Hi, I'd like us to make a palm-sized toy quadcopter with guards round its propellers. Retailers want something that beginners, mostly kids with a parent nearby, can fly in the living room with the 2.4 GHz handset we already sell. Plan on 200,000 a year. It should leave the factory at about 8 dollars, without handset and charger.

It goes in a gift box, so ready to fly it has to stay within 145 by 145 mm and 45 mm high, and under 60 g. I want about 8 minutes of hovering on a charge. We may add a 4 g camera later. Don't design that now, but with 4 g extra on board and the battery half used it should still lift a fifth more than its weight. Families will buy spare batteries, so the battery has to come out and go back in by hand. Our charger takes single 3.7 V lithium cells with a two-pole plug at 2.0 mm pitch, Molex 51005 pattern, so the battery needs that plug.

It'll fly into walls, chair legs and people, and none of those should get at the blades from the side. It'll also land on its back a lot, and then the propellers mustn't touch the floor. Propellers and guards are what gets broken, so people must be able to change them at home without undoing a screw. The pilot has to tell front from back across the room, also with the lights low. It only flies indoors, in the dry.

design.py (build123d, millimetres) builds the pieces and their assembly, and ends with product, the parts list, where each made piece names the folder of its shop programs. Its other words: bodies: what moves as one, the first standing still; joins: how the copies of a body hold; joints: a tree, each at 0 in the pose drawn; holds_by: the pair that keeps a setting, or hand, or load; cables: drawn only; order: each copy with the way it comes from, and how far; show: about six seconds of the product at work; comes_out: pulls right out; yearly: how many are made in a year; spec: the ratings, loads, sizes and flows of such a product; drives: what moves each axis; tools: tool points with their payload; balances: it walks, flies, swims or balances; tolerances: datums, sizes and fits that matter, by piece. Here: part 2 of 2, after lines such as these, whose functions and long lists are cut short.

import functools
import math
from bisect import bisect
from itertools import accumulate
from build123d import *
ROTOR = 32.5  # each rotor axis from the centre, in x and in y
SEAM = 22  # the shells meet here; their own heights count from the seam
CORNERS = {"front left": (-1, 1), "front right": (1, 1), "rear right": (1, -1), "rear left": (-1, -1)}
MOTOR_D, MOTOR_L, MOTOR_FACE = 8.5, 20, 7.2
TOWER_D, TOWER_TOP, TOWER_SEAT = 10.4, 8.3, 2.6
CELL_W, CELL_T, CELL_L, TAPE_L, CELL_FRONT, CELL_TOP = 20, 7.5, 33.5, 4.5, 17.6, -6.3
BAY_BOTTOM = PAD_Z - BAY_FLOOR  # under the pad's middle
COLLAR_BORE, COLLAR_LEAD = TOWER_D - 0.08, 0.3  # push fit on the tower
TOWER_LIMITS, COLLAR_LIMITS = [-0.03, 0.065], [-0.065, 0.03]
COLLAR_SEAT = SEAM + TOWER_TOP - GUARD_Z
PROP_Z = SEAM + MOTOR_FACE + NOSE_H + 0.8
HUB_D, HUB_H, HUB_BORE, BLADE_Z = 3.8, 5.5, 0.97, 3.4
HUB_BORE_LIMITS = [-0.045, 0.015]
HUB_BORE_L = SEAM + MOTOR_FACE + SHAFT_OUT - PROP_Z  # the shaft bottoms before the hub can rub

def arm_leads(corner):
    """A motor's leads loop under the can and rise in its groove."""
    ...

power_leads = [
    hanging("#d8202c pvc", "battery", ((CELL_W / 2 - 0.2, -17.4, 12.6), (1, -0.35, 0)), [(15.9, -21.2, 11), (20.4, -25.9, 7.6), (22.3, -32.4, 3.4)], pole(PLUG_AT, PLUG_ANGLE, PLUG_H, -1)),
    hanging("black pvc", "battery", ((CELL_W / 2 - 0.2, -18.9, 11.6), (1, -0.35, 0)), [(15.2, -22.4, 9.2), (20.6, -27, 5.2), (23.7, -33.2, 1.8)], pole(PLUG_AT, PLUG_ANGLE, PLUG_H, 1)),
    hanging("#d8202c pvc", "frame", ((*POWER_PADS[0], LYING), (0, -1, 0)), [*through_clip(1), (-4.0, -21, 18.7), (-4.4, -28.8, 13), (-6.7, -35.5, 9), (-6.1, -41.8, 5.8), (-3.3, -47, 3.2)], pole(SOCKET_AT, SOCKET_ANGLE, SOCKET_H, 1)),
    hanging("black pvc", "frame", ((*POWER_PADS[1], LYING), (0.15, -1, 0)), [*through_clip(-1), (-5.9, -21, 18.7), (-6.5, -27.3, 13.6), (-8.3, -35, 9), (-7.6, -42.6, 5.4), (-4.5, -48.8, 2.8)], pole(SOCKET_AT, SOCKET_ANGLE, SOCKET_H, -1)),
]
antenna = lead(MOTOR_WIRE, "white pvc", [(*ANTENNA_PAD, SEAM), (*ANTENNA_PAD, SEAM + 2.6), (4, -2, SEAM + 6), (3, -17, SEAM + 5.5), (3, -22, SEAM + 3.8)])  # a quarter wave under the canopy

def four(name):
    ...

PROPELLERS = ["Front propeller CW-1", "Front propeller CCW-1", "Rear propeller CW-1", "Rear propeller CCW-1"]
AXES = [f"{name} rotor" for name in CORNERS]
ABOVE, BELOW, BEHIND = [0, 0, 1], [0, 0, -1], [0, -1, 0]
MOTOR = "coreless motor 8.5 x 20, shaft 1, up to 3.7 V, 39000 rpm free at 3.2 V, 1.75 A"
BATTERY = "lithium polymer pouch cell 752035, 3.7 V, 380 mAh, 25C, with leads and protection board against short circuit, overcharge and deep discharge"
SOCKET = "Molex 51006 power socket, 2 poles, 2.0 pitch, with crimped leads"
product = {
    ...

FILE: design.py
    "pieces": {
        "Lower shell": {"folder": "lower_shell", "material": "ABS", "finish": "#8c1019 paint"},
        "Upper shell": {"folder": "upper_shell", "material": "ABS", "finish": "#8c1019 paint"},
        "Guard": {"folder": "guard", "material": "PP", "finish": "black plastic"},
        "Front propeller CW": {"folder": "propeller_cw", "material": "PP", "finish": "#ff9420 plastic"},
        "Front propeller CCW": {"folder": "propeller_ccw", "material": "PP", "finish": "#ff9420 plastic"},
        "Rear propeller CW": {"folder": "propeller_cw", "material": "PP", "finish": "#23282f plastic"},
        "Rear propeller CCW": {"folder": "propeller_ccw", "material": "PP", "finish": "#23282f plastic"},
        "Foot": {"folder": "foot", "material": "rubber NR", "finish": "black rubber"},
        "Battery pad": {"folder": "battery_pad", "material": "foam", "finish": "black foam"},  # soft self-adhesive EVA sponge, 60 kPa at a quarter's squeeze
        "Control board": {"folder": "control_board", "material": "FR4", "finish": "green"},
        "Motor can": {"bought": MOTOR, "material": "steel, nickel plated", "finish": "nickel", "grams": 1.9},
        "Motor magnet": {"bought": MOTOR, "material": "neodymium magnet", "finish": "nickel", "grams": 2.1},
        "Motor bush": {"bought": MOTOR, "material": "sintered bronze", "finish": "bronze", "grams": 0.03},
        "Motor brush cap": {"bought": MOTOR, "material": "nylon with metal brushes", "finish": "white plastic", "grams": 0.15},
        "Motor shaft": {"bought": MOTOR, "material": "stainless steel", "finish": "steel", "grams": 0.14},
        "Motor winding": {"bought": MOTOR, "material": "copper", "finish": "copper", "grams": 0.65},
        "Eye lamp": {"bought": "LED 3", "finish": "#0c1a40 plastic"},
        "Blue arm lamp": {"bought": "prewired LED 1.5 mm, blue, diffused, 3 V 20 mA", "material": "epoxy", "finish": "clear", "grams": 0.03},  # the front pair
        "Arm lamp": {"bought": "prewired LED 1.5 mm, red, diffused, 2 V 20 mA", "material": "epoxy", "finish": "#b01822 plastic", "grams": 0.03},
        "Ear screw": {"bought": "TAPPING 1.4x5", "finish": "nickel"},
        "Board screw": {"bought": "TAPPING 1.4x4", "finish": "nickel"},
        "Body screw": {"bought": "TAPPING 1.4x4", "finish": "nickel"},
        "Battery cell": {"bought": BATTERY, "material": "foil pouch, lithium polymer", "finish": "silver foil", "grams": 9.8},
        "Battery protection": {"bought": BATTERY, "material": "circuit board under polyimide tape", "finish": "#c8960f plastic", "grams": 0.6},
        "Battery plug": {"bought": "Molex 51005 battery plug, 2 poles, 2.0 pitch, crimped on the leads", "material": "nylon, tinned brass", "finish": "white plastic", "grams": 0.2},
        "Power socket": {"bought": SOCKET, "material": "nylon", "finish": "white plastic", "grams": 0.17},
        "Socket contact": {"bought": SOCKET, "material": "tinned brass", "finish": "tin", "grams": 0.03},
    },
    "bodies": {"frame": ["Lower shell-1"], "battery": ["Battery cell-1", "Battery protection-1"],
               **{axis: [f"Motor shaft-{k}", f"Motor winding-{k}", prop] for k, (axis, prop) in enumerate(zip(AXES, PROPELLERS), 1)}},
    # Each axis points the way its rotor turns: front left and rear right run clockwise from above.
    "joints": [
        *({"name": axis, "type": "hinge", "on": "frame", "moves": axis, "at": [sx * ROTOR, sy * ROTOR, SEAM + MOTOR_FACE], "axis": [0, 0, sx * sy]}
          for axis, (sx, sy) in zip(AXES, CORNERS.values())),
        # The cell is pulled out by its sides for charging, past the limp power lead. The pad holds it with about 7 N: 3.5 N if it is 7.0 thick, 13 N if 8.1.
        {"name": "battery", "type": "slide", "on": "frame", "moves": "battery", "at": [0, 0, SEAM + CELL_TOP - CELL_T / 2], "axis": BEHIND,
         "range": [0, CELL_L], "comes_out": True, "holds_by": ["Battery pad-1", "Battery cell-1"]},
    ],
    # Direct drive: 1.1 mN m and 1.6 A at 30,500 rpm, where a rotor lifts 26 g; 4 mN m and 5 A when blocked, until the controller cuts it off.
    # With 0.15 ohm in cell, protection and plug, full throttle gives 28,800 rpm and 1.8 times the weight on a full cell, 26,200 rpm and 1.5 times at 3.7 V.
    # A hover takes 21,300 rpm and 2.4 A from the cell, for 8 to 9 minutes.
    "drives": [{"joint": axis, "by": [f"Motor can-{k}", f"Motor shaft-{k}"], "rated": 0.0011, "peak": 0.004, "speed": 30500 * 6} for k, axis in enumerate(AXES, 1)],
    "tools": [{"on": "Lower shell-1", "at": [0, 0, SEAM + BAY_BOTTOM], "payload_kg": 0.004}],
    "balances": True,
    "joins": [
        ["Guard-1", "Upper shell-1", "press"],  # four collars, each pushed on to its lip
        *[[can, "Lower shell-1", "press"] for can in four("Motor can")],  # between crush ribs, and shut in by the tower's roof
        *[[prop, shaft, "press"] for prop, shaft in zip(PROPELLERS, four("Motor shaft"))],  # smooth, so that a propeller can be levered off by its hub's shoulder
        *[[foot, "Lower shell-1", "snap"] for foot in four("Foot")],
        *[[f"Eye lamp-{k}", "Control board-1", "solder"] for k in (1, 2)],
        ["Battery pad-1", "Lower shell-1", "glue"],  # by its own adhesive
        ["Battery protection-1", "Battery cell-1", "glue"],  # soldered to the cell's tabs and taped on, as sold
    ],
    # The push fits grip at both limits; their steel is trimmed to these bands at the moulds' trials.
    "tolerances": {
        "Upper shell": {"features": [{"at": [sx * ROTOR, sy * ROTOR, TOWER_TOP - TOWER_SEAT / 2], "d": TOWER_D, "size": TOWER_LIMITS} for sx, sy in CORNERS.values()]},
        "Guard": {"features": [{"at": [sx * ROTOR, sy * ROTOR, COLLAR_SEAT / 2], "d": COLLAR_BORE, "size": COLLAR_LIMITS} for sx, sy in CORNERS.values()]},
        **{prop.removesuffix("-1"): {"features": [{"at": [0, 0, HUB_BORE_L / 2], "d": HUB_BORE, "size": HUB_BORE_LIMITS}]} for prop in PROPELLERS},
    },
    # Rails. VBAT: the cell, 3.7 V, 9.5 A at most, through the keyed plug and socket (24 AWG) to J1; pulling the plug stops everything.
    # +2V8: regulator U4 from VBAT, 40 mA, for controller U1, motion sensor U2 and radio U3, whose antenna is on J10; it holds while a climb pulls VBAT down to 2.9 V.
    # Motors: 1.6 A each at full speed, from VBAT on J2 to J5, switched by Q1 to Q4 (5 A, 20 A in a pulse) with flyback diodes D1 to D4 (2 A), a pair of leads through each arm.
    # U1 reads each motor's current on its shunt, R16 to R19. It ramps the throttle to keep the sum under 9.5 A, and stops all four when one takes over 3 A for 0.1 s.
    # Lamps: eyes D5 and D6 in the board, arm lamps on J6 to J9 (blue in front, red behind), a pair of leads through each arm; all switched by Q5.
    "cables": [*(wire for corner in CORNERS.values() for wire in arm_leads(corner)), *power_leads, antenna],
    "order": [
        {"put": ["Lower shell-1"]},
        {"put": ["Battery pad-1"], "from": ABOVE, "travel": 22},
        {"put": four("Foot"), "from": BELOW, "travel": 8},
        *[{"put": [f"Motor {part}-{k}" for part in ("can", "magnet", "brush cap", "shaft", "winding")] + [f"Motor bush-{2 * k - 1}", f"Motor bush-{2 * k}"], "from": ABOVE, "travel": 20} for k in range(1, 5)],
        {"put": ["Blue arm lamp-1", "Blue arm lamp-2", "Arm lamp-1", "Arm lamp-2"], "from": ABOVE, "travel": 6},  # then the leads are pressed into the combs, the lamp's first
        {"group": "board", "steps": [{"put": ["Control board-1"]}, {"put": ["Eye lamp-1", "Eye lamp-2"], "from": ABOVE, "travel": 6}]},
        {"put": ["@board"], "from": ABOVE, "travel": 20},
        {"put": ["Board screw-1", "Board screw-2"], "from": ABOVE, "travel": 10},  # then the sixteen leads are soldered from above, red or white to the marked lands
        {"put": ["Power socket-1", "Socket contact-1", "Socket contact-2"], "from": BEHIND, "travel": 20},  # it comes on the board's lead and is passed out through the slot
        {"put": ["Upper shell-1"], "from": ABOVE, "travel": 20},
        {"put": four("Ear screw"), "from": ABOVE, "travel": 15},
        {"put": ["Body screw-1", "Body screw-2"], "from": BELOW, "travel": 15},
        {"put": ["Guard-1"], "from": ABOVE, "travel": 15},
        {"put": PROPELLERS, "from": ABOVE, "travel": 10},
        {"put": ["Battery cell-1", "Battery protection-1"], "from": BEHIND, "travel": 55},
        {"put": ["Battery plug-1"], "from": [1, -1, 0], "travel": 30},  # it comes on the battery's lead
    ],
    "show": [
        {"light": True, "seconds": 0.6},
        {"move": {axis: 360 for axis in AXES}, "seconds": 1.4},
        {"move": {axis: 2160 for axis in AXES}, "seconds": 2.2, "steady": True},  # climb: all alike
        {"move": dict(zip(AXES, (3240, 3240, 3960, 3960))), "seconds": 1.8, "steady": True},  # forward: the rear pair runs faster
    ],
    "spec": {"grams": 52, "size": [129, 129, None], "volts": 3.7, "watts": 24, "run_hours": 0.13,
             "loads": [{"on": prop, "newtons": 0.3, "way": ABOVE, "at": [sx * ROTOR, sy * ROTOR, PROP_Z + BLADE_Z]} for prop, (sx, sy) in zip(PROPELLERS, CORNERS.values())]},  # full thrust
}
